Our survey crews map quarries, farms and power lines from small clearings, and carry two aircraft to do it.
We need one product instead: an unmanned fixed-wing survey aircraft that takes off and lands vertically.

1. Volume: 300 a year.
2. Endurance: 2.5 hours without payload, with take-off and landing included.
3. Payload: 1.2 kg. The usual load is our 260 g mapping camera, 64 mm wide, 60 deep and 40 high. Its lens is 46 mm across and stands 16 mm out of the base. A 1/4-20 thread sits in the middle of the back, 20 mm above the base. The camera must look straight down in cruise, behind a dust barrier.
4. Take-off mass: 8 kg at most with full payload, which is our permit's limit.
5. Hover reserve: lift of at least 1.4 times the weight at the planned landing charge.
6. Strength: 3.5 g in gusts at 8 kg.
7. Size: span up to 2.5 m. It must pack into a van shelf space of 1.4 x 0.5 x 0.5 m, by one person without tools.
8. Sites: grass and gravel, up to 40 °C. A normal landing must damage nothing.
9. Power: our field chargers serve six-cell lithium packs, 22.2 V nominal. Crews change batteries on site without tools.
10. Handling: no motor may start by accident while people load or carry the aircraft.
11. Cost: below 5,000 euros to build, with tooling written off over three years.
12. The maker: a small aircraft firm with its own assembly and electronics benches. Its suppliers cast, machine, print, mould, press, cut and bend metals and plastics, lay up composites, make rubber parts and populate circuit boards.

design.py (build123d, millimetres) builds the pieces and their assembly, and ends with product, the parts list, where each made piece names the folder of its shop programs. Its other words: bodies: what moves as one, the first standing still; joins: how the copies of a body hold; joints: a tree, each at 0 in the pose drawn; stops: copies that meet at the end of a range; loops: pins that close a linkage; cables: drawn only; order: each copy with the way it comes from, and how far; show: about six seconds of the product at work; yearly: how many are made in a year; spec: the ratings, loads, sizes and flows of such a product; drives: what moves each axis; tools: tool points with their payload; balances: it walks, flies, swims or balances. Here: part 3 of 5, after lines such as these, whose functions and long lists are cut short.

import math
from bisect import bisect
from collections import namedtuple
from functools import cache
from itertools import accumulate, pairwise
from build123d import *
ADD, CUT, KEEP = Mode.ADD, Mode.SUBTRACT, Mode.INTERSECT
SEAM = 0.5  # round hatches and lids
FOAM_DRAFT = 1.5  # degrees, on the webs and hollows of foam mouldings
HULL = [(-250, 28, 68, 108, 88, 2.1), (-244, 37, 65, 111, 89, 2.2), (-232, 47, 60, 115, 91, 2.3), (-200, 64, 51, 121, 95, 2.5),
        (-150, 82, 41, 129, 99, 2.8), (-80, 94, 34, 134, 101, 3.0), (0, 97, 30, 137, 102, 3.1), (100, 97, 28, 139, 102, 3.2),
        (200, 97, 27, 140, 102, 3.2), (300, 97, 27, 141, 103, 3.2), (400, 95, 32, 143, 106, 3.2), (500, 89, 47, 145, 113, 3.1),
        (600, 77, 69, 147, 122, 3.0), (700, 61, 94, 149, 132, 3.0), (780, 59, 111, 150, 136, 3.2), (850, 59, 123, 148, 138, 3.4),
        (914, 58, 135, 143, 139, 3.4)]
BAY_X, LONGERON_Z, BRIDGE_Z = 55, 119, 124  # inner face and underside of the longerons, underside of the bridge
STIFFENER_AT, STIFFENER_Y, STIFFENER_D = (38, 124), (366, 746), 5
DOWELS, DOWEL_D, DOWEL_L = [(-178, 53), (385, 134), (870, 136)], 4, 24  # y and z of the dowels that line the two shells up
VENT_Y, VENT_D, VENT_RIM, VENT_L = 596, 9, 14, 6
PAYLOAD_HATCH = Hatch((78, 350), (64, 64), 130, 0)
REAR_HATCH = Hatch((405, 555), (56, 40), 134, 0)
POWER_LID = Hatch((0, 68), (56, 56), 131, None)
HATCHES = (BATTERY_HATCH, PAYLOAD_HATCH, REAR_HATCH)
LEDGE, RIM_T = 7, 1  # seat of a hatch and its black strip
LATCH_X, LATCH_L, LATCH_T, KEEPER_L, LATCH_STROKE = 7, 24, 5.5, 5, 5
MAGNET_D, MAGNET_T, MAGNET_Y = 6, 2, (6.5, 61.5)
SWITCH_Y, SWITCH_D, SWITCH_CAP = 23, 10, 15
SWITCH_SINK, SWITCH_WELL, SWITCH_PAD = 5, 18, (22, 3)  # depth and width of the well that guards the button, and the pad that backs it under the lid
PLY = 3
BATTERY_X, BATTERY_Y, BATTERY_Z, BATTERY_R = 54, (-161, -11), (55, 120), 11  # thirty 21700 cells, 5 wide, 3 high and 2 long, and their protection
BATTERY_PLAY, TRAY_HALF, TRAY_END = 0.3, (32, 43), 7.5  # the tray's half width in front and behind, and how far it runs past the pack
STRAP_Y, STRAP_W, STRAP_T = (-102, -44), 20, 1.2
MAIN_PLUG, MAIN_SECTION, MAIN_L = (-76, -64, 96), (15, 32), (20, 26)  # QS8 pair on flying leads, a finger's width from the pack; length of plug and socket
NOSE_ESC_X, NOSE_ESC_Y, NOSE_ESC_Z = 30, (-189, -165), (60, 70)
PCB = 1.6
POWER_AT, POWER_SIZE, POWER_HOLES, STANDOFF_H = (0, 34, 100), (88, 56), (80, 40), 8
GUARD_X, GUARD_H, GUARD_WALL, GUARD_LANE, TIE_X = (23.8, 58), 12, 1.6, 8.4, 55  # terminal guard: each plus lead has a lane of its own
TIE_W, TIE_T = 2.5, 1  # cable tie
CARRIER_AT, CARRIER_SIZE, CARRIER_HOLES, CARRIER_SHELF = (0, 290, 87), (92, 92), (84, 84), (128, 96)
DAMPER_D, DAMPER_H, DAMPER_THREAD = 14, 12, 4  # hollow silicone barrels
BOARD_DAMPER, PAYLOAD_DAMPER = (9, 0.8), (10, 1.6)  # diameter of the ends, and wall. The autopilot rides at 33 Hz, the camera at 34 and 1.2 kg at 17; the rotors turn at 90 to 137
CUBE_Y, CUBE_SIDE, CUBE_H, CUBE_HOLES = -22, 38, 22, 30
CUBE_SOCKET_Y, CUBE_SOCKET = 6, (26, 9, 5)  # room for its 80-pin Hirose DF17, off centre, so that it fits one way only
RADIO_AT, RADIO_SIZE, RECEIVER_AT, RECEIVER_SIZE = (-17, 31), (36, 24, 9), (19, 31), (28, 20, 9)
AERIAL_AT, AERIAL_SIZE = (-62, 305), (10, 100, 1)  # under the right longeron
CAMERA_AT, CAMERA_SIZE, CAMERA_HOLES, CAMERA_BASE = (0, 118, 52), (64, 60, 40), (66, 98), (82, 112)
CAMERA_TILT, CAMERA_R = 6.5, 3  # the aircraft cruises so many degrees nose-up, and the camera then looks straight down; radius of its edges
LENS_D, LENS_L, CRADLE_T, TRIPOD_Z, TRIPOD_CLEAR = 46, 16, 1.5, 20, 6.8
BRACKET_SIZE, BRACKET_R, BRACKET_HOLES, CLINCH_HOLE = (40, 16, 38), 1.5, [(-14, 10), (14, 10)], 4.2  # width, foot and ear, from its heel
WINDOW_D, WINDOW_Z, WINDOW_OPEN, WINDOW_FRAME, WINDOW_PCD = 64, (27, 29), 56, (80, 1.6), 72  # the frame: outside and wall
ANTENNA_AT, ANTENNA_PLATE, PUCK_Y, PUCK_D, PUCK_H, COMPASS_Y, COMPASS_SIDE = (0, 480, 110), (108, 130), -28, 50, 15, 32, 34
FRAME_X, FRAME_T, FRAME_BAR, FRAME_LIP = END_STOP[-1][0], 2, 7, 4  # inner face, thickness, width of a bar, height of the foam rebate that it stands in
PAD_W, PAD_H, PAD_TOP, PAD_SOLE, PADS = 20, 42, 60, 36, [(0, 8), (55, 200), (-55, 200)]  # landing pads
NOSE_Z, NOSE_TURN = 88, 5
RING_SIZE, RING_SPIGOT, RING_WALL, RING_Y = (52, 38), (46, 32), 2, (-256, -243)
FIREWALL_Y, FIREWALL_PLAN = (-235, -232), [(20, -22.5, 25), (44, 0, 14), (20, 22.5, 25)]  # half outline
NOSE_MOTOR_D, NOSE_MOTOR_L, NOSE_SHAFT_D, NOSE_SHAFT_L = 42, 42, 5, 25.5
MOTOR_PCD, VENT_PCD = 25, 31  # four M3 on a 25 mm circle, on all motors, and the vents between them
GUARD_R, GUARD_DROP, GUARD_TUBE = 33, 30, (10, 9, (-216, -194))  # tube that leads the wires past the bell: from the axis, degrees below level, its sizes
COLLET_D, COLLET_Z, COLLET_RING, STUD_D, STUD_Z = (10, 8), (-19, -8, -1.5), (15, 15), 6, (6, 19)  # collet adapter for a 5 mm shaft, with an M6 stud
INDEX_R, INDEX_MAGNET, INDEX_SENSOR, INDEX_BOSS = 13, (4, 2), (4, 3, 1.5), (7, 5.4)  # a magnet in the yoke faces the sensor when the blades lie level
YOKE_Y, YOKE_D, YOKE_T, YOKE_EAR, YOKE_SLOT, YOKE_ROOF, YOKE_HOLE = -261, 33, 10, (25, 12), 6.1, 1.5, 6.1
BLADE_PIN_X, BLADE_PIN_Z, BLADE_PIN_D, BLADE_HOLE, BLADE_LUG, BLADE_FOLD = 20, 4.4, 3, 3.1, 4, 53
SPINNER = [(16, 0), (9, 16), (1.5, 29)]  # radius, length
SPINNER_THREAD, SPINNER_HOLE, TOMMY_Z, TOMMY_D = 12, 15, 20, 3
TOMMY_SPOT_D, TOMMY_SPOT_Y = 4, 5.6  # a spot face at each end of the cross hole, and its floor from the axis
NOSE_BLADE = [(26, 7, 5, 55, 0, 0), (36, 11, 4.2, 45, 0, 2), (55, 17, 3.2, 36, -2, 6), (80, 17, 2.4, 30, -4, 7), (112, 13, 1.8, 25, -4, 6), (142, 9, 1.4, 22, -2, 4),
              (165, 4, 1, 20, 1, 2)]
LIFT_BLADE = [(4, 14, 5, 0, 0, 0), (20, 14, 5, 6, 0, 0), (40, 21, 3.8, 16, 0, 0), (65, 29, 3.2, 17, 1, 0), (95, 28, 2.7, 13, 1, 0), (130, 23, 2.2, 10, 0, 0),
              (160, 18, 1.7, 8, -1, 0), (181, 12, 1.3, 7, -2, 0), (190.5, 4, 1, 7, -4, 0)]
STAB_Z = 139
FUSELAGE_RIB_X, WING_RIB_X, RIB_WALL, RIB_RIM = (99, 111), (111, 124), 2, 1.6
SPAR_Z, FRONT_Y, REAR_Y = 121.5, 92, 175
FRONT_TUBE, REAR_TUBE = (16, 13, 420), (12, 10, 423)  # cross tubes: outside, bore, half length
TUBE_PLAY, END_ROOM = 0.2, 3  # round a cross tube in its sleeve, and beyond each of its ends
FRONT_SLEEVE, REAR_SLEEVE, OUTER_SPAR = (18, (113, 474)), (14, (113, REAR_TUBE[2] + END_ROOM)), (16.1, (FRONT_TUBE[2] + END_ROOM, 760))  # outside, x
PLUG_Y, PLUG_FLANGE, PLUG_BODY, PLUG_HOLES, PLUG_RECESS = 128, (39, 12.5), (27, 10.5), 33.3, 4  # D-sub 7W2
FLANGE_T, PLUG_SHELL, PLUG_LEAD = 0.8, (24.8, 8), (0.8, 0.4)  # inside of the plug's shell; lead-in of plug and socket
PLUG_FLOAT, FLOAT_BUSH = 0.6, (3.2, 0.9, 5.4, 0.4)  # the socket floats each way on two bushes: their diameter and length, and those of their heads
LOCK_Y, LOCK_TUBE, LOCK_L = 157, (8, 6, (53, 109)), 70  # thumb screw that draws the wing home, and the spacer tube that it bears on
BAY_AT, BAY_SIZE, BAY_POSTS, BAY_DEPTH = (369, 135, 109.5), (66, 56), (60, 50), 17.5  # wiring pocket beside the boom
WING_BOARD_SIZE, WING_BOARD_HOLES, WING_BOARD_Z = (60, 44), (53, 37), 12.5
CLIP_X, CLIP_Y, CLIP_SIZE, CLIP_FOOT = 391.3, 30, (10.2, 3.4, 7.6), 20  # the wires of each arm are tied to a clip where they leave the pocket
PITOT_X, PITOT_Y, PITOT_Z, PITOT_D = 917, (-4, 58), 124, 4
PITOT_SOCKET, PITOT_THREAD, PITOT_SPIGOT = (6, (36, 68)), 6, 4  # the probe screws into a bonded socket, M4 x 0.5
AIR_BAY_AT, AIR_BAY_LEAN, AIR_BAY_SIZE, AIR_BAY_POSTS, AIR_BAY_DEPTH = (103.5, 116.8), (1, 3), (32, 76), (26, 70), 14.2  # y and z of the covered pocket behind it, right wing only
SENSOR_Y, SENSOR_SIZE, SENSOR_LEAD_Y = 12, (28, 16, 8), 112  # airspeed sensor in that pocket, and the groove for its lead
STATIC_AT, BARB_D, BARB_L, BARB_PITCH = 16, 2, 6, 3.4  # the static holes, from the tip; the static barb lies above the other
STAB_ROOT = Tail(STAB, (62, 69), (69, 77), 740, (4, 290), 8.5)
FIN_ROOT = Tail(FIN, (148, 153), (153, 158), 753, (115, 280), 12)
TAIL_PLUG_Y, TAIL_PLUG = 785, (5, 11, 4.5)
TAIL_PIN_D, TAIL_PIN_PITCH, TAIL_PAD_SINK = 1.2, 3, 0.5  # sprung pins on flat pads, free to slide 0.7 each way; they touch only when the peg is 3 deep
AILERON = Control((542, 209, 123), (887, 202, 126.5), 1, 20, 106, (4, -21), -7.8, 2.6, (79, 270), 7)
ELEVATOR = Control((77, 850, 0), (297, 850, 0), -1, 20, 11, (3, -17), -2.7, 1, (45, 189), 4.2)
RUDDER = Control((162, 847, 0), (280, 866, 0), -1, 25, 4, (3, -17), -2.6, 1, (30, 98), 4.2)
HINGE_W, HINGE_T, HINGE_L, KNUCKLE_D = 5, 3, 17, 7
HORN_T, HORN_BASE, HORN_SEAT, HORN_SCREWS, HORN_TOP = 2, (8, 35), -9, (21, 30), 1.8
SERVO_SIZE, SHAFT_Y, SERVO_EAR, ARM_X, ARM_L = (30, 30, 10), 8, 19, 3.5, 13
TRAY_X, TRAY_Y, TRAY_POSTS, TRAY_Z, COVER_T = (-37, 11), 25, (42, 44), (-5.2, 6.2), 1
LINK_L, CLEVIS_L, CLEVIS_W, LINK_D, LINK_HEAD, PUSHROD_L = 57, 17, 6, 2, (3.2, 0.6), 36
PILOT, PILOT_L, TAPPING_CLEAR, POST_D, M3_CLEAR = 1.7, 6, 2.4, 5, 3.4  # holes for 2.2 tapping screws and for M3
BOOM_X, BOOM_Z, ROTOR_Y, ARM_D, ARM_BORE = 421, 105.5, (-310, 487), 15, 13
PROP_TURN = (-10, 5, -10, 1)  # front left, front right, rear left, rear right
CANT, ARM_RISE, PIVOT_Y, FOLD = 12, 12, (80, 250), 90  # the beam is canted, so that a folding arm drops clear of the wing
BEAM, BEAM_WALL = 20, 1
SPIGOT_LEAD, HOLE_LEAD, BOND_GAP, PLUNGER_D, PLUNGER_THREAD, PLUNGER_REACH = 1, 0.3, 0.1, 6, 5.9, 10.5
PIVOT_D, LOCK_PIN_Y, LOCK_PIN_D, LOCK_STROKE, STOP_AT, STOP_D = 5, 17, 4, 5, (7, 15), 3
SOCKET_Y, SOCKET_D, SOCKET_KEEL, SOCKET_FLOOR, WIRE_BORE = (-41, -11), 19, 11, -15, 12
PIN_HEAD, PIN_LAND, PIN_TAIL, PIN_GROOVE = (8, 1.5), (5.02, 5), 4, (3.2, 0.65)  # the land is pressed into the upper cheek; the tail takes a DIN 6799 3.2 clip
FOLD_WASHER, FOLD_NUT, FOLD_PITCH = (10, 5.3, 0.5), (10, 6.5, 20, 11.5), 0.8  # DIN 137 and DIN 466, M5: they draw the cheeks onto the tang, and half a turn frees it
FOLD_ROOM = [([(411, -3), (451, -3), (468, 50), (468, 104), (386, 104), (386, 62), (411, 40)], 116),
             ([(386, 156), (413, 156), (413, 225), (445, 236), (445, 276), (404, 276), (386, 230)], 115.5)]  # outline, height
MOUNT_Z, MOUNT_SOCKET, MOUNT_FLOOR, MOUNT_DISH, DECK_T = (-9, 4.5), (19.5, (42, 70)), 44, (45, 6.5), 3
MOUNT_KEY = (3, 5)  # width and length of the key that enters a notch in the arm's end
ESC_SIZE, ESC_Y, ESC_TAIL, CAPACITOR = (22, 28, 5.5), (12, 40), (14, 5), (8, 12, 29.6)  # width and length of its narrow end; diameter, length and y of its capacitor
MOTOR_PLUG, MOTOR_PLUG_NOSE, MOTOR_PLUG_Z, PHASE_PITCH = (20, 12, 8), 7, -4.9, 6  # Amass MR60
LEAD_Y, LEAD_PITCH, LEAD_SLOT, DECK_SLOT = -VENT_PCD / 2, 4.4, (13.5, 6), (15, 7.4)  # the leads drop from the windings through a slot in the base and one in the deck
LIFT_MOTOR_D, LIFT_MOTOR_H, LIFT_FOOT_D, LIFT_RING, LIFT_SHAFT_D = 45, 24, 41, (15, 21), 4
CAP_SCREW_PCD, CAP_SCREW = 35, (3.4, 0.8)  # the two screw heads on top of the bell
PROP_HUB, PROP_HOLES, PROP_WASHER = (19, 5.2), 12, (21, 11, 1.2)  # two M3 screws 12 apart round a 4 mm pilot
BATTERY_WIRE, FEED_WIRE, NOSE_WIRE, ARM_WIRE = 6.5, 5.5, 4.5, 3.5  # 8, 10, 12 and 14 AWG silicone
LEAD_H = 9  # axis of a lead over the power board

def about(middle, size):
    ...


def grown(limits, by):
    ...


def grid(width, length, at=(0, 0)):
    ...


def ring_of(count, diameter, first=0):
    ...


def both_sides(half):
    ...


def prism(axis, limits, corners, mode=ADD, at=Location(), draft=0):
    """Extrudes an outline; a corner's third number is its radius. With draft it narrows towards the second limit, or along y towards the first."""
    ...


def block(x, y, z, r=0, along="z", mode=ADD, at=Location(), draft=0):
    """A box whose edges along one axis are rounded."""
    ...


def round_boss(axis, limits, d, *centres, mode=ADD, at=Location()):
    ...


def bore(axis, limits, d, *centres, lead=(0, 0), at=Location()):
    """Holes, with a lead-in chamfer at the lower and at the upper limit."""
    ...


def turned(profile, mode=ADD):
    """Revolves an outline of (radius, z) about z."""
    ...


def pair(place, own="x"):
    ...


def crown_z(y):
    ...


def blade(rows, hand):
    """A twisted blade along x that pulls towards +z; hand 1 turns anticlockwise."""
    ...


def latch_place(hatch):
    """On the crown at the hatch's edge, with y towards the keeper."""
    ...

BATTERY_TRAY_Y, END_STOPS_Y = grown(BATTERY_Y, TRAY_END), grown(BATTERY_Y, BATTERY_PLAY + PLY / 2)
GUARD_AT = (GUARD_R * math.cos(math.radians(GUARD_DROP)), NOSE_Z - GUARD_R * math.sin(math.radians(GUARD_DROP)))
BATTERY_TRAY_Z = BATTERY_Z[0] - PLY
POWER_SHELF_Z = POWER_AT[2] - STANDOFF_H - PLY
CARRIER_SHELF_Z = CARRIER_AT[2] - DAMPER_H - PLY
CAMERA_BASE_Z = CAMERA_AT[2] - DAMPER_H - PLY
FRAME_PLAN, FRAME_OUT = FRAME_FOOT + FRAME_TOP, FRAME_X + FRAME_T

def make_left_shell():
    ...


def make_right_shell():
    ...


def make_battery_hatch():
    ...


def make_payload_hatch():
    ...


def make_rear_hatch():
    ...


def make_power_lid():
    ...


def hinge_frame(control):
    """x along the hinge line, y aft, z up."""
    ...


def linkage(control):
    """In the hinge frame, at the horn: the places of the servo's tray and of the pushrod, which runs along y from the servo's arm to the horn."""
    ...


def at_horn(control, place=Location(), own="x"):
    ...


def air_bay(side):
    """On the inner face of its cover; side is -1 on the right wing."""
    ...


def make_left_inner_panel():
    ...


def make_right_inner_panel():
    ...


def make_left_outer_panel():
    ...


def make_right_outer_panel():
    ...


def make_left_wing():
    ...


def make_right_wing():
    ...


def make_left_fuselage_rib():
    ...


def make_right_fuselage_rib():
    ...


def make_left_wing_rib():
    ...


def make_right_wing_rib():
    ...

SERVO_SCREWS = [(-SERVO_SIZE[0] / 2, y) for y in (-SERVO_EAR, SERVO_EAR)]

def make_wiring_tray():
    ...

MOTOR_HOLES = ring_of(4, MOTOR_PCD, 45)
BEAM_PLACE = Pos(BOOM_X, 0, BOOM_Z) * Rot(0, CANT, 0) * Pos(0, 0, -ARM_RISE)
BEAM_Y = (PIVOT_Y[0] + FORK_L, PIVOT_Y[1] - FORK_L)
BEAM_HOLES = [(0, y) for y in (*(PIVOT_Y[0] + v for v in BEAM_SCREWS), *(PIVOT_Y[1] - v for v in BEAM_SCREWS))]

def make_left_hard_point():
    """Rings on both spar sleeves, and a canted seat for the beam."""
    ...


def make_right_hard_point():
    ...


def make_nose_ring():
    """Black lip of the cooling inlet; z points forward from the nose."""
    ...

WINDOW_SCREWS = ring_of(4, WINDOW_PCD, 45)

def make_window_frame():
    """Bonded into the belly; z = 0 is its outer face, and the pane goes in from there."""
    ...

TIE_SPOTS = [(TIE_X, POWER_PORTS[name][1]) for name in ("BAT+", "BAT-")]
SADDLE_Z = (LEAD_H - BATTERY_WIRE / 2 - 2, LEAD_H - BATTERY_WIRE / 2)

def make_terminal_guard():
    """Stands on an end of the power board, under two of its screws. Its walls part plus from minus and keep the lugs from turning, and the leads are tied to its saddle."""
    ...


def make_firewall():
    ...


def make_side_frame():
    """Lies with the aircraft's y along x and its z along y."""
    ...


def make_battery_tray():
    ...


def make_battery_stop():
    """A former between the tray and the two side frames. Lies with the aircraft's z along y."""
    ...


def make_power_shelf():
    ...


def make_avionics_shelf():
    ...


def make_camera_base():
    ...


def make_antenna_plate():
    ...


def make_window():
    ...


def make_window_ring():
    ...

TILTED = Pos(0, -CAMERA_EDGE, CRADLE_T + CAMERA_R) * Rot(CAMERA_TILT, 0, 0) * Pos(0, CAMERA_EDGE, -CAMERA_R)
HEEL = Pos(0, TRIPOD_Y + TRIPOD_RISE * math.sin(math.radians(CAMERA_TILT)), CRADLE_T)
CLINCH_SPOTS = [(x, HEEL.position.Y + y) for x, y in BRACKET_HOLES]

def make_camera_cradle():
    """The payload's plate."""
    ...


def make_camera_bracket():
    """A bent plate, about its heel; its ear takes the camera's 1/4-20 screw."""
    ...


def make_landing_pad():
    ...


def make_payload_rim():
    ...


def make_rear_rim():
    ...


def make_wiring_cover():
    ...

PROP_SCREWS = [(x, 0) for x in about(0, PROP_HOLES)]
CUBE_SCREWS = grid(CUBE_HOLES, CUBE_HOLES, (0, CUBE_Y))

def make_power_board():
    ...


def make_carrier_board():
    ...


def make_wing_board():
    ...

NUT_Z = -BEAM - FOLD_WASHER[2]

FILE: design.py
BLADE_SLOT_X = BLADE_PIN_X - BLADE_LUG - 3.5
YOKE_SLOT_R = 2.75
INDEX_SPOTS = ring_of(2, 2 * INDEX_R, 90)


def make_yoke():
    """Back plate of the spinner, with a fork for each blade; z points forward."""
    reach, width = YOKE_EAR
    with BuildPart() as yoke:
        round_boss("z", (0, YOKE_T), YOKE_D)
        block((-reach, reach), about(0, width), (0, YOKE_T), 2)
        fillet([e for e in yoke.edges().filter_by(Axis.Z) if abs(e.center().X) < YOKE_D / 2 - 0.1], 3)
        for side in (-1, 1):
            block(sorted((side * BLADE_SLOT_X, side * (reach + 5))), about(0, YOKE_SLOT), (0, YOKE_T - YOKE_ROOF), YOKE_SLOT_R, mode=CUT)
        bore("z", (0, YOKE_T), YOKE_HOLE, lead=(HOLE_LEAD, 0))
        bore("z", (0, INDEX_MAGNET[1]), INDEX_MAGNET[0] + BOND_GAP, *INDEX_SPOTS)
        bore("y", about(0, width), BLADE_HOLE, (-BLADE_PIN_X, BLADE_PIN_Z), (BLADE_PIN_X, BLADE_PIN_Z))
    return yoke.part


def make_spinner():
    """It is the propeller nut, tightened by a bar through its cross hole, and draws the collet shut."""
    with BuildPart() as spinner:
        with BuildSketch(Plane.XZ):
            with BuildLine():
                ThreePointArc(*SPINNER)
                Polyline(SPINNER[2], (0, SPINNER[2][1]), (0, 0), SPINNER[0])
            make_face()
        revolve(axis=Axis.Z)
        bore("z", (0, SPINNER_HOLE), STUD_D, lead=(HOLE_LEAD, 0))  # M6
        for side in (-1, 1):
            bore("y", sorted((side * TOMMY_SPOT_Y, side * SPINNER[0][0])), TOMMY_SPOT_D, (0, TOMMY_Z))
        bore("y", about(0, 2 * TOMMY_SPOT_Y), TOMMY_D, (0, TOMMY_Z))
    return spinner.part


# ---------------------------------------------------------------- Bought pieces

@cache
def make_screw(kind, d, length):
    """The origin is the middle of the face under the head."""
    head, high = {"cap": (1.83 * d, d), "button": (1.9 * d, 0.55 * d), "tapping": (1.9 * d, 0.83 * d)}[kind]
    crown = [(head / 2, high - 0.1 * d), (head / 2 - 0.1 * d, high)] if kind == "cap" else [(head / 2, 0.3 * high), (0.3 * head, high)]
    point = [(0.1 * d, -length), (d / 2, 0.8 * d - length)] if kind == "tapping" else [(0.38 * d, -length), (d / 2, 0.12 * d - length)]
    with BuildPart() as screw:
        turned([(0, -length), *point, (d / 2, 0), (head / 2, 0), *crown, (0, high)])
        prism("z", (0.45 * high, high), ring_of(6, (0.95 if kind == "cap" else 0.75) * d), CUT)
    return screw.part


@cache
def make_ring(d, hole, z):
    with BuildPart() as ring:
        round_boss("z", z, d)
        if hole:
            bore("z", z, hole)
    return ring.part


def make_hexagon(flats, hole, height):
    with BuildPart() as nut:
        prism("z", (0, height), ring_of(6, flats / math.cos(math.pi / 6)))
        bore("z", (0, height), hole)
    return nut.part


def make_box(size, r=2):
    with BuildPart() as unit:
        block(about(0, size[0]), about(0, size[1]), (0, size[2]), r)
    return unit.part


def make_thumb_screw(d, length, head, height):
    with BuildPart() as screw:
        turned([(0, -length), (d / 2 - 0.5, -length), (d / 2, 0.5 - length), (d / 2, 0), (d, 0), (d, 2), (head / 2, 2), (head / 2, height), (0, height)])
        bore("z", (2, height), 1.4, *ring_of(12, head + 0.4))
    return screw.part


def make_clip():
    with BuildPart() as clip:
        add(make_ring(7, PIN_GROOVE[0], (0, 0.6)))
        block((0, 5), (-1.35, 1.35), (0, 0.6), mode=CUT)
    return clip.part


def make_fold_nut():
    hub_d, hub_h, d, height = FOLD_NUT
    with BuildPart() as nut:
        turned([(PIVOT_D / 2, 0), (hub_d / 2, 0), (hub_d / 2, hub_h), (d / 2, hub_h), (d / 2, height), (PIVOT_D / 2, height)])
    return nut.part


def make_clinch_nut():
    with BuildPart() as nut:
        turned([(1.5, -0.9), (CLINCH_HOLE / 2, -0.9), (CLINCH_HOLE / 2, 0), (3.15, 0), (3.15, 1.5), (1.5, 1.5)])
    return nut.part


def make_cable_tie():
    """Round a battery lead, whose axis is x, and the saddle under it."""
    r = BATTERY_WIRE / 2
    with BuildPart() as tie:
        for by, mode in ((TIE_T, ADD), (0, CUT)):
            low = SADDLE_Z[0] - LEAD_H - by
            prism("x", about(0, TIE_W), both_sides([(r + by, low, by), (r + by, r + by, r + by - 0.1)]), mode)
        block(about(0, 4.5), about(0, 4.5), (r + 0.2, r + 3.5), 0.5)
    return tie.part


def make_beam():
    with BuildPart() as beam:
        block(about(0, BEAM), BEAM_Y, about(0, BEAM), 1, "y")
        block(about(0, BEAM - 2 * BEAM_WALL), BEAM_Y, about(0, BEAM - 2 * BEAM_WALL), mode=CUT)
        bore("z", about(0, BEAM), M3_CLEAR, *BEAM_HOLES)
    return beam.part


def make_arm(length):
    """From the motor's end, which is notched for the mount's key."""
    with BuildPart() as arm:
        add(make_ring(ARM_D, ARM_BORE, (0, length)))
        block(about(0, MOUNT_KEY[0] + 0.15), (0, ARM_D), (0, MOUNT_KEY[1] + 0.5), mode=CUT)
    return arm.part


def make_plunger_body():
    """z = 0 is the face that bears on the fork."""
    with BuildPart() as body:
        turned([(0, PLUNGER_THREAD), (PLUNGER_D / 2, PLUNGER_THREAD), (PLUNGER_D / 2, 0), (4.6, 0), (4.6, -2), (4, -2), (4, -10), (0, -10)])
        bore("z", (-10, PLUNGER_THREAD), LOCK_PIN_D + 0.05)
        bore("z", (-8.5, -8.5 + LOCK_STROKE + 2.5), 5.8)
    return body.part


def make_plunger_pin():
    r = LOCK_PIN_D / 2 - 0.02
    with BuildPart() as pin:
        turned([(0, PLUNGER_REACH), (r - 0.4, PLUNGER_REACH), (r, PLUNGER_REACH - 0.5), (r, -1.5), (2.8, -1.5), (2.8, -8.5 + LOCK_STROKE),
                (r, -8.5 + LOCK_STROKE), (r, -10), (4, -10), (4, -13), (7, -15), (7, -18), (0, -19)])
    return pin.part


def make_latch_housing():
    with BuildPart() as housing:
        block((-LATCH_X, LATCH_X), (-LATCH_L, 0), (-LATCH_T, 0))
        round_boss("z", (0, 0.5), 2.6, (-4.5, -3), (4.5, -3), (0, -LATCH_L + 3))
        bore("y", (-LATCH_L + 2, 0), 2.6, (0, -3))
        block((-1.3, 1.3), (-11.2 - LATCH_STROKE, -8.8), (-3, 0), mode=CUT)
    return housing.part


def make_latch_bolt():
    with BuildPart() as bolt:
        round_boss("y", (-15, 4.5), 2.5, (0, -3))
        round_boss("z", (-3, 5), 2.4, (0, -10))
        round_boss("x", (-5, 5), 1.8, (-10, 3))
    return bolt.part


def make_latch_keeper():
    with BuildPart() as keeper:
        block((-LATCH_X, LATCH_X), (SEAM, SEAM + KEEPER_L), (-LATCH_T, 0))
        block((-1.35, 1.35), (0, 10), (-LATCH_T, -1.65), mode=CUT)
    return keeper.part


def make_safety_switch():
    with BuildPart() as switch:
        turned([(0, -12), (SWITCH_D / 2, -12), (SWITCH_D / 2, 0), (SWITCH_CAP / 2, 0), (SWITCH_CAP / 2, 0.8), (4.5, 1.6), (4.5, 2.2), (0, 2.6)])
    return switch.part


def make_vent_grommet():
    with BuildPart() as grommet:
        turned([(3, -VENT_L), (VENT_D / 2, -VENT_L), (VENT_D / 2, 0), (VENT_RIM / 2, 0), (VENT_RIM / 2 - 1, 1.2), (3, 1.2)])
    return grommet.part


def make_cable_clip():
    """It hangs from z = 0, and is open towards -x."""
    width, length, height = CLIP_SIZE
    with BuildPart() as clip:
        block(about(0, width), about(0, length), (-height, 0))
        block((-width / 2, CLIP_FOOT - width / 2), about(0, length), (-1, 0))
        block((-width, width / 2 - 1), about(0, length), (0.8 - height, -1), 1, "y", CUT)
    return clip.part


def make_battery():
    with BuildPart() as pack:
        block((-BATTERY_X, BATTERY_X), BATTERY_Y, BATTERY_Z, BATTERY_R, "y")
    return pack.part


def make_strap():
    with BuildPart() as strap:
        for by, mode in ((STRAP_T, ADD), (0, CUT)):
            block(about(0, 2 * (BATTERY_X + by)), about(0, STRAP_W), grown(BATTERY_Z, by), BATTERY_R + by, "y", mode)
            block(about(0, 2 * (TRAY_HALF[1] + by)), about(0, STRAP_W), (BATTERY_TRAY_Z - by, BATTERY_Z[0] + 1), by, "y", mode)
    return strap.part


def make_main_connector(socket):
    """y = 0 is the joint. The plug's nose is 0.03 tight in the socket."""
    (width, height), (plug_l, socket_l) = MAIN_SECTION, MAIN_L
    with BuildPart() as half:
        block(about(0, width), (0, socket_l) if socket else (-plug_l, 0), about(0, height), 3, "y")
        block(about(0, width - 3 + 0.03 * (not socket)), (0, 12 if socket else 11.5), about(0, height - 3), 2, "y", CUT if socket else ADD)
    return half.part


def motor_plug_nose(tight, mode):
    """One corner is cut off as its key; y = 0 is the joint."""
    half, high = MOTOR_PLUG[0] / 2 - 0.8 + tight / 2, MOTOR_PLUG[2] / 2 - 0.7
    prism("y", (-MOTOR_PLUG_NOSE - 0.5 * (mode is CUT), 0), [(-half, -high), (half, -high), (half, high - 1.8), (half - 1.8 - tight, high), (-half, high)], mode)


def make_motor_plug():
    width, length, height = MOTOR_PLUG
    with BuildPart() as plug:
        block(about(0, width), (0, length), about(0, height), 1, "y")
        motor_plug_nose(0.03, ADD)
    return plug.part


def make_lift_controller():
    """About the mouth of its motor socket."""
    (width, length, height), floor = ESC_SIZE, MOUNT_Z[0] - MOTOR_PLUG_Z
    with BuildPart() as unit:
        block(about(0, width), (ESC_TAIL[1] - length, 0), (floor, floor + height), 1)
        block(about(0, ESC_TAIL[0]), (-length, 0), (floor, floor + height), 1)
        block(about(0, MOTOR_PLUG[0]), (-MOTOR_PLUG_NOSE - 3, 0), (floor, -floor))
        round_boss("x", about(0, CAPACITOR[1]), CAPACITOR[0], (ESC_Y[0] - CAPACITOR[2], floor + height + CAPACITOR[0] / 2 - 0.3))
        motor_plug_nose(0, CUT)
    return unit.part


def make_collet():
    """z points forward from the face that the yoke bears on. The spinner draws the slit cone into the ring."""
    (wide, narrow), (back, waist, shoulder), stud = COLLET_D, COLLET_Z, STUD_D / 2
    with BuildPart() as collet:
        turned([(0, back), (wide / 2, back), (narrow / 2, waist), (narrow / 2, shoulder), (stud, shoulder), (stud, STUD_Z[1] - 0.7), (stud - 0.7, STUD_Z[1]), (0, STUD_Z[1])])
        bore("z", (back, shoulder - 1.5), NOSE_SHAFT_D, lead=(HOLE_LEAD, 0))
        for turn in (0, 90):
            block(about(0, wide), about(0, 0.8), (back, waist + 2), mode=CUT, at=Rot(0, 0, turn))
    return collet.part


def make_collet_ring():
    (wide, narrow), (back, waist, _), (d, length) = COLLET_D, COLLET_Z, COLLET_RING
    mouth = narrow + (wide - narrow) * (waist + length) / (waist - back)
    with BuildPart() as ring:
        turned([(mouth / 2, -length), (d / 2 - 1.5, -length), (d / 2, -3), (d / 2, 0), (narrow / 2 + 0.05, 0), (narrow / 2 + 0.05, waist), (narrow / 2, waist)])
    return ring.part


def make_controller(size):
    """A speed controller with its finned heat spreader."""
    with BuildPart() as unit:
        add(make_box(size))
        for k in range(-2, 3):
            block(about(0, size[0] - 12), about(k * size[1] / 6, 2), (size[2] - 1.5, size[2]), mode=CUT)
    return unit.part


def make_autopilot():
    with BuildPart() as cube:
        prism("z", (0, CUBE_H), [(x, y, 4) for x, y in both_sides([(CUBE_SIDE / 2, -CUBE_SIDE / 2), (CUBE_SIDE / 2, CUBE_SIDE / 2)])])
        chamfer(cube.edges().group_by(Axis.Z)[-1], 2)
        block(about(0, CUBE_SOCKET[0]), about(CUBE_SOCKET_Y, CUBE_SOCKET[1]), (0, CUBE_SOCKET[2]), mode=CUT)
        bore("z", (0, 6), 3, *grid(CUBE_HOLES, CUBE_HOLES))
    return cube.part


def make_puck():
    with BuildPart() as puck:
        round_boss("z", (0, PUCK_H), PUCK_D)
        fillet(puck.edges().sort_by(Axis.Z)[-1], 4)
    return puck.part


def make_camera():
    width, depth, height = CAMERA_SIZE
    with BuildPart() as camera:
        block(about(0, width), about(0, depth), (0, height), CAMERA_R, "x")
        turned([(0, 0), (LENS_D / 2, 0), (LENS_D / 2, -LENS_L), (LENS_D / 2 - 5, -LENS_L), (LENS_D / 2 - 9, 2 - LENS_L), (0, 2 - LENS_L)])
        bore("y", (depth / 2 - 7, depth / 2), 6.35, (0, TRIPOD_Z))
    return camera.part


def make_damper(end_d, wall):
    """A barrel between two ends whose threaded bushes meet as bump stops."""
    r, cap, bush, middle = end_d / 2, 1.5, 2.5, DAMPER_H / 2
    with BuildPart() as damper:
        with BuildSketch(Plane.XZ):
            with BuildLine():
                Polyline((r, cap), (r, 0), (1.5, 0), (1.5, DAMPER_THREAD), (bush, DAMPER_THREAD), (bush, cap), (r - wall, cap))
                mirror(about=Plane.XZ.offset(-middle))
                for by in (0, wall):
                    ThreePointArc((r - by, cap), (DAMPER_D / 2 - by, middle), (r - by, DAMPER_H - cap))
            make_face()
        revolve(axis=Axis.Z)
    return damper.part


def make_root_connector(male):
    """Half of a D-sub 7W2; x = 0 is the joint, and its flange lies towards +x. The plug's flared shell finds the socket, which floats on its bushes."""
    flange, nose = (PLUG_RECESS - FLANGE_T, PLUG_RECESS), FLANGE_T - PLUG_RECESS + 0.4

    def shell(by, lead, mode):
        """A plain length, and a cone towards the nose that widens by lead on each side."""
        section = [about(0, size + 2 * by) for size in PLUG_SHELL]
        block((nose + abs(lead), flange[0]), *section, 2.4 + by, "x", mode)
        block((nose, nose + lead) if lead > 0 else (nose - lead, nose), *(grown(v, max(lead, 0)) for v in section), 2.4 + by + max(lead, 0), "x", mode, draft=45)

    with BuildPart() as half:
        block(flange, about(0, PLUG_FLANGE[0]), about(0, PLUG_FLANGE[1]), 1, "x")
        block((PLUG_RECESS, 12), about(0, PLUG_BODY[0]), about(0, PLUG_BODY[1]), 1.5, "x")
        if male:
            shell(0.5, PLUG_LEAD[0], ADD)
            shell(0, PLUG_LEAD[0], CUT)
        else:
            shell(-0.05, -PLUG_LEAD[1], ADD)
        bore("x", flange, 3.05 if male else FLOAT_BUSH[0] + 2 * PLUG_FLOAT, *[(y, 0) for y in about(0, PLUG_HOLES)])
    return half.part


def make_float_bush():
    """The screw clamps it to the rib, and leaves the flange 0.1 of play under its head."""
    d, length, head_d, head_t = FLOAT_BUSH
    with BuildPart() as bush:
        round_boss("z", (0, length), d)
        round_boss("z", (length, length + head_t), head_d)
        bore("z", (0, length + head_t), TAPPING_CLEAR)
    return bush.part


def make_tail_connector(male):
    """x = 0 is the joint. The pins are drawn pressed in by 1.5 of their 2 mm, which outlasts the latch's play."""
    length, width, height = TAIL_PLUG
    with BuildPart() as half:
        block((0, length) if male else (-length, 0), about(0, width), about(0, height))
        if male:
            round_boss("x", (-TAIL_PAD_SINK, 0), TAIL_PIN_D, *[(k * TAIL_PIN_PITCH, 0) for k in (-1, 0, 1)])
        else:
            block((-TAIL_PAD_SINK, 0), about(0, width - 1), about(0, height - 1), mode=CUT)
    return half.part


def make_hinge_leaf(fixed):
    """Half of a pinned nylon hinge on the x axis."""
    way, clear = -1 if fixed else 1, KNUCKLE_D / 2 + 0.3
    with BuildPart() as leaf:
        block(about(0, HINGE_W), sorted((way * clear, way * HINGE_L)), about(0, HINGE_T))
        for x in ((-HINGE_W / 2, -1), (1, HINGE_W / 2)) if fixed else ((-0.9, 0.9),):
            round_boss("x", x, KNUCKLE_D)
            block(x, sorted((0, way * HINGE_L)), about(0, HINGE_T))
        round_boss("x", (-1, 1), 2 if fixed else 2.08, mode=ADD if fixed else CUT)
    return leaf.part


def make_servo_case():
    """The output's face is x = 0."""
    length, width, thickness = SERVO_SIZE
    with BuildPart() as case:
        block((-length, 0), about(0, width), about(0, thickness), 1, "x")
        block(about(-length / 2, 7), about(0, 2 * SERVO_EAR + 7), (-1, 1), 3)
        bore("z", (-1, 1), TAPPING_CLEAR, *SERVO_SCREWS)
        bore("x", (-8, 0), 4.06, (SHAFT_Y, 0))
    return case.part


def make_servo_arm():
    """Output shaft on the x axis, with its arm hanging down."""
    plate = about(ARM_X, HORN_T)
    with BuildPart() as arm:
        round_boss("x", (-7.9, plate[0]), 4)
        round_boss("x", (0.1, plate[1]), 7)
        prism("x", plate, both_sides([(3, 0), (2.3, -ARM_L - 2.3, 2)]))
        bore("x", plate, LINK_D + 0.1, (0, -ARM_L))
    return arm.part


def make_clevis():
    """Its pin lies on the x axis, and the rod screws in from +y."""
    with BuildPart() as clevis:
        block(about(0, CLEVIS_W), (-2.3, 10), (-2.3, 2.3), 2.2, "x")
        round_boss("y", (8, CLEVIS_L), 4.2)
        block(about(0, HORN_T + 0.3), (-3, 8), (-3, 3), mode=CUT)
        bore("x", about(0, CLEVIS_W), LINK_D - 0.05)
        bore("y", (9, CLEVIS_L), LINK_D)
    return clevis.part


def make_clevis_pin():
    """z = 0 is the face under its head."""
    with BuildPart() as pin:
        turned([(0, LINK_HEAD[1]), (LINK_HEAD[0] / 2, LINK_HEAD[1]), (LINK_HEAD[0] / 2, 0), (LINK_D / 2, 0), (LINK_D / 2, 0.3 - CLEVIS_W), (LINK_D / 2 - 0.3, -CLEVIS_W), (0, -CLEVIS_W)])
    return pin.part


PITOT_L = PITOT_Y[1] - PITOT_Y[0]


def make_pitot():
    """From its tip. The middle bore leads total pressure to its spigot."""
    r = PITOT_D / 2
    with BuildPart() as tube:
        turned([(0.6, 0), (1.2, 0), (r, 4), (r, PITOT_L), (1.4, PITOT_L), (1.4, STATIC_AT - 1), (1, STATIC_AT - 1), (1, PITOT_L + PITOT_SPIGOT), (0.6, PITOT_L + PITOT_SPIGOT)])
        for axis in "xy":
            for side in (-1, 1):
                bore(axis, sorted((side * 1.2, side * r)), 0.6, (0, STATIC_AT))
    return tube.part


def make_pitot_socket():
    """In the probe's coordinates, with -y upward; the spigot's seal is not drawn."""
    d, (front, rear) = PITOT_SOCKET[0], (y - PITOT_Y[0] for y in PITOT_SOCKET[1])
    barbs = [(0, 0), (0, -BARB_PITCH)]
    with BuildPart() as socket:
        round_boss("z", (front, rear), d)
        block((-2, 2), (-BARB_PITCH - 1.6, 0), (rear - 2, rear), 1.9)
        round_boss("z", (rear, rear + BARB_L), BARB_D, *barbs)
        bore("z", (front, PITOT_L - PITOT_THREAD), PITOT_D + 0.1, lead=(HOLE_LEAD, 0))
        bore("z", (front, PITOT_L), PITOT_D)
        bore("z", (PITOT_L, PITOT_L + 1.5), 3.2)
        bore("z", (PITOT_L, PITOT_L + PITOT_SPIGOT + 0.5), 2.02)
        bore("z", (PITOT_L, rear + BARB_L), 1.2, barbs[0])
        bore("z", (PITOT_L + 0.2, rear - 0.4), 0.9, (0, -1.85))
        bore("y", (-BARB_PITCH, -1.85), 0.9, (0, rear - 1))
        bore("z", (rear - 1.5, rear + BARB_L), 1.2, barbs[1])
    return socket.part


SENSOR_BARBS_Z = about(SENSOR_SIZE[2] / 2, BARB_PITCH)


def make_airspeed_sensor():
    with BuildPart() as sensor:
        add(make_box(SENSOR_SIZE))
        round_boss("x", (-SENSOR_SIZE[0] / 2 - BARB_L, 0), BARB_D, *[(0, z) for z in SENSOR_BARBS_Z])
    return sensor.part


# An outrunner on z, from its mounting face. foot, base, vent: diameter and height of the base, and its four vents
# stack: the stator's outside diameter and its z; bearing: outside and width; seats: where the two stand
Motor = namedtuple("Motor", "height foot base vent stack teeth shaft bearing seats")
LIFT_MOTOR = Motor(LIFT_MOTOR_H, LIFT_FOOT_D, 5.5, 6, (40, (7.5, 19.5)), 18, LIFT_SHAFT_D, (9, 4), (1.5, 15.5))
NOSE_MOTOR = Motor(NOSE_MOTOR_L, NOSE_MOTOR_D, 6, 8, (35, (12, 32)), 12, NOSE_SHAFT_D, (11, 5), (1.5, 29))


def make_motor_base(motor):
    top, r = motor.seats[1] + motor.bearing[1], motor.foot / 2
    with BuildPart() as base:
        turned([(0, 0), (r - 0.5, 0), (r, 0.5), (r, motor.base), (7, motor.base), (7, top), (0, top)])
        bore("z", (0, top), motor.bearing[0] - 2)
        bore("z", (0, motor.seats[0] + motor.bearing[1]), motor.bearing[0])
        bore("z", (motor.seats[1], top), motor.bearing[0])
        bore("z", (0, motor.base), 3, *MOTOR_HOLES)
        bore("z", (0, motor.base), motor.vent, *ring_of(4, VENT_PCD))
        if motor is LIFT_MOTOR:
            block(about(0, LEAD_SLOT[0]), about(LEAD_Y, LEAD_SLOT[1] + 0.2), (0, motor.base), LEAD_SLOT[1] / 2, mode=CUT)
    return base.part


def make_motor_stator(motor):
    d, z = motor.stack
    with BuildPart() as stator:
        add(make_ring(20, 14, z))
        for k in range(motor.teeth):
            turn = Rot(0, 0, 360 * k / motor.teeth)
            block((9, d / 2 - 0.3), about(0, 54 / motor.teeth), grown(z, 1), at=turn)
    return stator.part


def make_motor_bearing(motor):
    return make_ring(motor.bearing[0], motor.shaft + 0.04, (0, motor.bearing[1]))


def motor_shaft(motor, z):
    """With the collars that bear on the two inner rings."""
    round_boss("z", z, motor.shaft)
    round_boss("z", (motor.seats[0] - 0.7, motor.seats[0] - 0.05), motor.shaft + 2)
    round_boss("z", (motor.seats[1] + motor.bearing[1] + 0.05, motor.height - 1), motor.shaft + 2)


def make_lift_bell():
    motor, r, (low, high) = LIFT_MOTOR, LIFT_MOTOR_D / 2, LIFT_RING
    inside = motor.stack[0] / 2 + 0.3
    with BuildPart() as bell:
        turned([(0, motor.height), (r - 2.5, motor.height), (r, motor.height - 2), (r, high), (r - 1, high), (r - 1, low), (r, low),
                (r, motor.base + 0.6), (inside, motor.base + 0.6), (inside, motor.height - 3.4), (0, motor.height - 3.4)])
        motor_shaft(motor, (0.5, motor.height + 3))
        bore("z", (motor.height - 3.5, motor.height), 4.6, *ring_of(2, VENT_PCD, 20), *ring_of(2, VENT_PCD, -20))
        round_boss("z", (motor.height, motor.height + CAP_SCREW[1]), CAP_SCREW[0], *ring_of(2, CAP_SCREW_PCD, 90))
        bore("z", (motor.height - 3.5, motor.height), 3, *PROP_SCREWS)
    return bell.part


def make_nose_bell():
    motor, r = NOSE_MOTOR, NOSE_MOTOR_D / 2
    inside = motor.stack[0] / 2 + 0.3
    with BuildPart() as bell:
        turned([(0, motor.height), (8, motor.height), (r, motor.height - 5), (r, motor.base + 0.8), (inside, motor.base + 0.8), (inside, motor.height - 7), (0, motor.height - 7)])
        motor_shaft(motor, (-NOSE_SHAFT_L, motor.height - 1))
        bore("z", (motor.height - 7.5, motor.height), 7, *ring_of(6, 25))
    return bell.part

def make_lift_propeller(hand):
    hub_d, hub_h = PROP_HUB
    one = blade(LIFT_BLADE, hand)
    with BuildPart() as propeller:
        round_boss("z", (0, hub_h), hub_d)
        for turn in (0, 180):
            add(Pos(0, 0, hub_h / 2) * Rot(0, 0, turn) * one)
        bore("z", (0, hub_h), LIFT_SHAFT_D + 0.05)
        bore("z", (0, hub_h), 3.1, *PROP_SCREWS)
    return propeller.part


def make_nose_blade():
    """In the yoke's coordinates, lowered to its pin."""
    with BuildPart() as one:
        add(blade(NOSE_BLADE, 1))
        block((BLADE_PIN_X - BLADE_LUG, NOSE_BLADE[0][0] + 4), about(0, YOKE_SLOT - 0.2), (-BLADE_LUG, BLADE_LUG), BLADE_LUG - 0.1, "y")
        bore("y", about(0, YOKE_SLOT), BLADE_PIN_D + 0.06, (BLADE_PIN_X, 0))
    return one.part


# ---------------------------------------------------------------- Where the copies stand. Left comes before right, and front before rear

HERE, OVER = Location(), Rot(180, 0, 0)
TO_X, TO_FRONT, TO_REAR = Rot(0, 90, 0), Rot(90, 0, 0), Rot(-90, 0, 0)  # where a piece's own z points
STAB_PLACE, FIN_PLACE = Pos(0, 0, STAB_Z), Rot(0, -90, 0)


def copies(piece, places):
    return [place * piece for place in places]


def pairs(places, own="x"):
    return [p for place in places for p in pair(place, own)]


def holes(places, spots, z, turn=HERE):
    return [place * Pos(x, y, z) * turn for place in places for x, y in spots]


def flat_pair(place, thickness):
    """A flat piece is turned over for the right side."""
    return [p * Pos(0, 0, -thickness / 2) for p in pair(place * Pos(0, 0, thickness / 2), "z")]


def on_edge(x, y=0):
    return Location(Plane((x, y, 0), (0, 1, 0), (1, 0, 0)))


def on_tail(place, own="x"):
    return [*pair(STAB_PLACE * place(STAB_ROOT), own), FIN_PLACE * place(FIN_ROOT)]


def on_controls(place, own="x"):
    """Ailerons, elevators and rudder."""
    return [*pair(place(AILERON), own), *pair(STAB_PLACE * place(ELEVATOR), own), FIN_PLACE * place(RUDDER)]


def in_trays(place, own):
    return on_controls(lambda control: at_horn(control, linkage(control)[0] * place, own), own)


def in_turn(lists):
    return [place for group in zip(*lists) for place in group]


POWER, CARRIER, CAMERA, ANTENNA = Pos(POWER_AT), Pos(CARRIER_AT), Pos(CAMERA_AT), Pos(ANTENNA_AT)
ON_CARRIER = CARRIER * Pos(0, 0, PCB)
SHELVES = [(POWER, POWER_HOLES, STANDOFF_H, PCB + GUARD_WALL), (CARRIER, CARRIER_HOLES, DAMPER_H, PCB), (CAMERA, CAMERA_HOLES, DAMPER_H, CRADLE_T)]
SPACERS = [p for place, pattern, height, _ in SHELVES for p in holes([place], grid(*pattern), -height)]
SHELF_SCREWS = [p * Pos(0, 0, -PLY) * OVER for p in SPACERS]
TOP_SCREWS = [p for place, pattern, _, top in SHELVES for p in holes([place], grid(*pattern), top)]
BOARD_SCREWS = TOP_SCREWS[4:] + holes([CARRIER], CUBE_SCREWS, 0, OVER) + holes([CAMERA], CLINCH_SPOTS, 2 * CRADLE_T)
TERMINAL_GUARDS = [POWER * Pos(0, 0, PCB) * Rot(0, 0, turn) for turn in (0, 180)]
TIES = [POWER * Pos(-x, y, PCB + LEAD_H) for x, y in TIE_SPOTS]
TRIPOD_SCREW = CAMERA * TILTED * Pos(0, CAMERA_SIZE[1] / 2 + CRADLE_T, TRIPOD_Z) * TO_REAR
WINDOW = Pos(*CAMERA_AT[:2], WINDOW_Z[0])
AERIAL = Pos(-BAY_X, AERIAL_AT[1], LONGERON_Z) * Rot(0, -FOAM_DRAFT, 0) * Pos(AERIAL_AT[0] + BAY_X, 0, -AERIAL_SIZE[2])
LATCHES = [latch_place(hatch) for hatch in HATCHES]

NOSE_MOTOR_PLACE = Pos(0, FIREWALL_Y[1], NOSE_Z) * TO_REAR
NOSE_BELL_PLACE = NOSE_MOTOR_PLACE * Rot(0, 0, 180 + NOSE_TURN)
FIREWALL_PLACE = Pos(0, FIREWALL_Y[1], NOSE_Z) * TO_FRONT
YOKE_PLACE = Pos(0, YOKE_Y, NOSE_Z) * Rot(0, NOSE_TURN, 0) * TO_FRONT
RING_PLACE = Pos(0, HULL[0][0], NOSE_Z) * TO_FRONT
INDEX_PLACE = Pos(0, RING_Y[0] + INDEX_SENSOR[2], NOSE_Z - INDEX_R) * TO_FRONT
BLADES = [YOKE_PLACE * Rot(0, 0, turn) * Pos(0, 0, BLADE_PIN_Z) for turn in (0, 180)]

ROOT_JOINT = Pos(WING_RIB_X[0], PLUG_Y, SPAR_Z)
ROOT_SOCKETS, ROOT_PLUGS = pair(ROOT_JOINT * Rot(0, 0, 180), "y"), pair(ROOT_JOINT, "y")
on_flanges = lambda halves, depth: [half * Pos(depth, y, 0) * Rot(0, -90, 0) for half in halves for y in about(0, PLUG_HOLES)]
FLOAT_BUSHES = on_flanges(ROOT_SOCKETS, PLUG_RECESS)
PLUG_SCREWS = on_flanges(ROOT_SOCKETS, PLUG_RECESS - FLOAT_BUSH[1] - FLOAT_BUSH[3]) + on_flanges(ROOT_PLUGS, PLUG_RECESS - FLANGE_T)
BAYS = pair(Pos(BAY_AT))
WING_BOARDS = pair(Pos(BAY_AT) * Pos(0, 0, WING_BOARD_Z) * OVER, "y")
PITOT, AIR_BAY = Pos(-PITOT_X, PITOT_Y[0], PITOT_Z) * TO_REAR, air_bay(-1)
SENSOR = AIR_BAY * Pos(0, SENSOR_Y, AIR_BAY_DEPTH - 1.2 - SENSOR_SIZE[2]) * Rot(0, 0, 90)

HINGES = in_turn([on_controls(lambda control: hinge_frame(control) * Pos(control.hinges[k], 0, 0)) for k in (0, 1)])
TRAYS, SERVOS, SERVO_ARMS = in_trays(HERE, "y"), in_trays(HERE, "z"), in_trays(Pos(0, SHAFT_Y, 0), "y")
SERVO_COVERS = [p * Pos(0, 0, -COVER_T / 2) for p in in_trays(Pos(0, 0, TRAY_Z[0] - COVER_T / 2), "z")]
PUSHRODS = on_controls(lambda control: at_horn(control, linkage(control)[1]))
CLEVISES = [p for rod in PUSHRODS for p in (rod, rod * Pos(0, LINK_L, 0) * Rot(0, 0, 180))]
HORNS = pair(at_horn(AILERON))

FOLD_CENTRES = [BEAM_PLACE * Pos(0, y, 0) for y in PIVOT_Y]
ARM_ROOTS = pairs([FOLD_CENTRES[0], FOLD_CENTRES[1] * Rot(0, 0, 180)])
FORKS = pairs([FOLD_CENTRES[0], FOLD_CENTRES[1] * OVER], "z")
FOLD_PINS, FOLD_NUTS = holes(ARM_ROOTS, [(0, 0)], BEAM / 2), holes(ARM_ROOTS, [(0, 0)], BEAM / 2 + NUT_Z, OVER)
PLUNGERS = holes(ARM_ROOTS, [(0, LOCK_PIN_Y)], -BEAM / 2)
ARM_LENGTHS = [abs(rotor - pivot) + SOCKET_FLOOR - MOUNT_FLOOR for rotor, pivot in zip(ROTOR_Y, PIVOT_Y)]
MOUNTS = pairs([Pos(BOOM_X, ROTOR_Y[0], BOOM_Z), Pos(BOOM_X, ROTOR_Y[1], BOOM_Z) * Rot(0, 0, 180)])
ARMS = [mount * Pos(0, MOUNT_FLOOR, 0) * TO_REAR for mount in MOUNTS]
MOTOR_SOCKETS = [mount * Pos(0, ESC_Y[0], MOTOR_PLUG_Z) * Rot(0, 0, 180) for mount in MOUNTS]
LIFT_MOTORS = [mount * Pos(0, 0, MOUNT_Z[1]) for mount in MOUNTS]
BELLS = [motor * Rot(0, 0, turn) for motor, turn in zip(LIFT_MOTORS, PROP_TURN)]
PROPELLERS = [bell * Pos(0, 0, LIFT_MOTOR_H) for bell in BELLS]


def along_span(y, x, z=SPAR_Z):
    return Pos(x, y, z) * TO_X


def make_tube(d, hole, x):
    return make_ring(d, hole, (0, x[1] - x[0]))


if __name__ == "__main__":
    assembly = Compound(children=[
        HERE * make_left_shell(),  # Left shell-1
        HERE * make_right_shell(),  # Right shell-1
        HERE * make_battery_hatch(),  # Battery hatch-1
        HERE * make_power_lid(),  # Power lid-1
        HERE * make_payload_hatch(),  # Payload hatch-1
        HERE * make_rear_hatch(),  # Rear hatch-1
        *copies(make_payload_rim(), flat_pair(Pos(0, 0, PAYLOAD_HATCH.seat - RIM_T), RIM_T)),  # Payload rim
        *copies(make_rear_rim(), flat_pair(Pos(0, 0, REAR_HATCH.seat - RIM_T), RIM_T)),  # Rear rim
        *copies(make_latch_housing(), LATCHES),  # Latch housing
        *copies(make_latch_bolt(), LATCHES),  # Latch bolt
        *copies(make_latch_keeper(), LATCHES),  # Latch keeper
        *copies(make_ring(MAGNET_D, 0, (0, MAGNET_T)), [Pos(0, y, POWER_LID.seat + z) for z in (-MAGNET_T, 0) for y in MAGNET_Y]),  # Magnet
        Pos(0, SWITCH_Y, crown_z(SWITCH_Y) - SWITCH_SINK) * make_safety_switch(),  # Safety switch-1
        Pos(0, VENT_Y, crown_z(VENT_Y)) * make_vent_grommet(),  # Vent grommet-1
        *copies(make_side_frame(), [on_edge(FRAME_X), on_edge(-FRAME_OUT)]),  # Side frame
        *copies(make_ring(DOWEL_D, 0, about(0, DOWEL_L)), [along_span(y, 0, z) for y, z in DOWELS]),  # Seam dowel
        *copies(make_tube(STIFFENER_D, STIFFENER_D - 1.5, STIFFENER_Y), pair(Pos(STIFFENER_AT[0], STIFFENER_Y[0], STIFFENER_AT[1]) * TO_REAR)),  # Tail stiffener
        *copies(make_landing_pad(), [on_edge(x - PAD_W / 2, y) for x, y in PADS]),  # Landing pad
        Pos(0, 0, BATTERY_TRAY_Z) * make_battery_tray(),  # Battery tray-1
        *copies(make_battery_stop(), [Pos(0, y + PLY / 2, 0) * TO_FRONT for y in END_STOPS_Y]),  # Battery stop
        HERE * make_battery(),  # Battery-1
        *copies(make_strap(), [Pos(0, y, 0) for y in STRAP_Y]),  # Battery strap
        Pos(MAIN_PLUG) * make_main_connector(True),  # Main socket-1
        Pos(MAIN_PLUG) * make_main_connector(False),  # Main plug-1
        Pos(*POWER_AT[:2], POWER_SHELF_Z) * make_power_shelf(),  # Power shelf-1
        POWER * make_power_board(),  # Power board-1
        *copies(make_hexagon(5.5, 3, STANDOFF_H), SPACERS[:4]),  # Standoff
        *copies(make_terminal_guard(), TERMINAL_GUARDS),  # Terminal guard
        *copies(make_screw("button", 3, 6), TOP_SCREWS[:4]),  # Guard screw
        *copies(make_cable_tie(), TIES),  # Cable tie
        *copies(make_damper(*BOARD_DAMPER), SPACERS[4:8]),  # Damper
        *copies(make_damper(*PAYLOAD_DAMPER), SPACERS[8:]),  # Payload damper
        *copies(make_screw("button", 3, 6), SHELF_SCREWS),  # Shelf screw
        *copies(make_screw("button", 3, 5), BOARD_SCREWS),  # Board screw
        Pos(*CARRIER_AT[:2], CARRIER_SHELF_Z) * make_avionics_shelf(),  # Avionics shelf-1
        CARRIER * make_carrier_board(),  # Carrier board-1
        ON_CARRIER * Pos(0, CUBE_Y, 0) * make_autopilot(),  # Autopilot-1
        ON_CARRIER * Pos(*RADIO_AT, 0) * make_controller(RADIO_SIZE),  # Radio module-1
        ON_CARRIER * Pos(*RECEIVER_AT, 0) * make_box(RECEIVER_SIZE),  # Receiver-1
        AERIAL * make_box(AERIAL_SIZE),  # Radio antenna-1
        ANTENNA * make_antenna_plate(),  # Antenna plate-1
        ANTENNA * Pos(0, PUCK_Y, PLY) * make_puck(),  # Satellite puck-1
        ANTENNA * Pos(0, COMPASS_Y, PLY) * make_box((COMPASS_SIDE, COMPASS_SIDE, 9), 4),  # RTK module-1
        Pos(*CAMERA_AT[:2], CAMERA_BASE_Z) * make_camera_base(),  # Camera base-1
        CAMERA * make_camera_cradle(),  # Camera cradle-1
        *copies(make_clinch_nut(), holes([CAMERA], CLINCH_SPOTS, 0, OVER)),  # Cradle nut
        CAMERA * HEEL * make_camera_bracket(),  # Camera bracket-1
        CAMERA * TILTED * make_camera(),  # Camera-1
        TRIPOD_SCREW * make_thumb_screw(6.35, 7, 18, 7),  # Camera screw-1
        WINDOW * make_window_frame(),  # Window frame-1
        WINDOW * make_window(),  # Window-1
        WINDOW * Pos(0, 0, -COVER_T) * make_window_ring(),  # Window ring-1
        *copies(make_screw("tapping", 2.2, 6.5), holes([WINDOW], WINDOW_SCREWS, -COVER_T, OVER)),  # Window screw
        FIREWALL_PLACE * make_firewall(),  # Firewall-1
        RING_PLACE * make_nose_ring(),  # Nose ring-1
        INDEX_PLACE * make_box(INDEX_SENSOR, 0.5),  # Index sensor-1
        Pos(-GUARD_AT[0], GUARD_TUBE[2][0], GUARD_AT[1]) * TO_REAR * make_tube(*GUARD_TUBE),  # Lead guard-1
        Pos(0, sum(NOSE_ESC_Y) / 2, NOSE_ESC_Z[0]) * make_controller((2 * NOSE_ESC_X, NOSE_ESC_Y[1] - NOSE_ESC_Y[0], NOSE_ESC_Z[1] - NOSE_ESC_Z[0])),  # Nose controller-1
        NOSE_MOTOR_PLACE * make_motor_base(NOSE_MOTOR),  # Nose motor base-1
        NOSE_MOTOR_PLACE * make_motor_stator(NOSE_MOTOR),  # Nose motor stator-1
        *copies(make_motor_bearing(NOSE_MOTOR), [NOSE_MOTOR_PLACE * Pos(0, 0, z) for z in NOSE_MOTOR.seats]),  # Nose motor bearing
        NOSE_BELL_PLACE * make_nose_bell(),  # Nose motor rotor-1
        YOKE_PLACE * make_collet(),  # Propeller adapter-1
        YOKE_PLACE * make_collet_ring(),  # Collet ring-1
        YOKE_PLACE * make_yoke(),  # Yoke-1
        *copies(make_ring(INDEX_MAGNET[0], 0, (0, INDEX_MAGNET[1])), holes([YOKE_PLACE], INDEX_SPOTS, 0)),  # Index magnet
        *copies(make_nose_blade(), BLADES),  # Nose blade
        *copies(make_screw("cap", BLADE_PIN_D, 18), [p * Pos(BLADE_PIN_X, YOKE_EAR[1] / 2, 0) * TO_REAR for p in BLADES]),  # Blade screw
        *copies(make_hexagon(5.5, BLADE_PIN_D, 4), [p * Pos(BLADE_PIN_X, -YOKE_EAR[1] / 2, 0) * TO_FRONT * Rot(0, 0, 30) for p in BLADES]),  # Blade nut
        YOKE_PLACE * Pos(0, 0, YOKE_T) * make_spinner(),  # Spinner-1
        HERE * make_left_fuselage_rib(),  # Left fuselage rib-1
        HERE * make_right_fuselage_rib(),  # Right fuselage rib-1
        along_span(FRONT_Y, -FRONT_TUBE[2]) * make_tube(*FRONT_TUBE[:2], about(0, 2 * FRONT_TUBE[2])),  # Front cross tube-1
        along_span(REAR_Y, -REAR_TUBE[2]) * make_tube(*REAR_TUBE[:2], about(0, 2 * REAR_TUBE[2])),  # Rear cross tube-1
        *copies(make_tube(*LOCK_TUBE), pair(along_span(LOCK_Y, LOCK_TUBE[2][0]))),  # Lock tube
        *copies(make_root_connector(False), ROOT_SOCKETS),  # Root socket
        *copies(make_float_bush(), FLOAT_BUSHES),  # Float bush
        *copies(make_root_connector(True), ROOT_PLUGS),  # Root plug
        *copies(make_screw("tapping", 2.2, 6.5), PLUG_SCREWS),  # Plug screw
        *copies(make_thumb_screw(4, LOCK_L, 14, 8), pair(Pos(LOCK_TUBE[2][0], LOCK_Y, SPAR_Z) * Rot(0, -90, 0))),  # Wing lock screw
        *copies(make_ring(5, 4, (-6, 0)), pair(along_span(LOCK_Y, LOCK_TUBE[2][0] + LOCK_L))),  # Wing lock insert
        HERE * make_left_wing(),  # Left wing-1
        HERE * make_right_wing(),  # Right wing-1
        HERE * make_left_wing_rib(),  # Left wing rib-1
        HERE * make_right_wing_rib(),  # Right wing rib-1
        *copies(make_tube(FRONT_SLEEVE[0], FRONT_TUBE[0] + TUBE_PLAY, FRONT_SLEEVE[1]), pair(along_span(FRONT_Y, FRONT_SLEEVE[1][0]))),  # Front sleeve
        *copies(make_tube(REAR_SLEEVE[0], REAR_TUBE[0] + TUBE_PLAY, REAR_SLEEVE[1]), pair(along_span(REAR_Y, REAR_SLEEVE[1][0]))),  # Rear sleeve
        *copies(make_tube(OUTER_SPAR[0], OUTER_SPAR[0] - 1.5, OUTER_SPAR[1]), pair(along_span(FRONT_Y, OUTER_SPAR[1][0]))),  # Outer spar
        HERE * make_left_inner_panel(),  # Left inner panel-1
        HERE * make_right_inner_panel(),  # Right inner panel-1
        HERE * make_left_outer_panel(),  # Left outer panel-1
        HERE * make_right_outer_panel(),  # Right outer panel-1
        HERE * make_left_hard_point(),  # Left hard point-1
        HERE * make_right_hard_point(),  # Right hard point-1
        *copies(make_ring(4, 3, (-5, 0)), holes(pair(BEAM_PLACE), BEAM_HOLES, BEAM / 2, OVER)),  # Beam insert
        *copies(make_wiring_tray(), BAYS),  # Wiring tray
        *copies(make_wing_board(), WING_BOARDS),  # Wing board
        *copies(make_screw("tapping", 2.2, 6.5), holes(WING_BOARDS, grid(*WING_BOARD_HOLES), PCB)),  # Wing board screw
        *copies(make_cable_clip(), pairs([Pos(CLIP_X, y, z) for y, (_, z) in zip(about(BAY_AT[1], 2 * CLIP_Y), FOLD_ROOM)], "y")),  # Cable clip
        *copies(make_wiring_cover(), holes(BAYS, [(0, 0)], -COVER_T)),  # Wiring cover
        *copies(make_screw("tapping", 2.2, 6.5), holes(BAYS, grid(*BAY_POSTS), -COVER_T, OVER)),  # Wiring cover screw
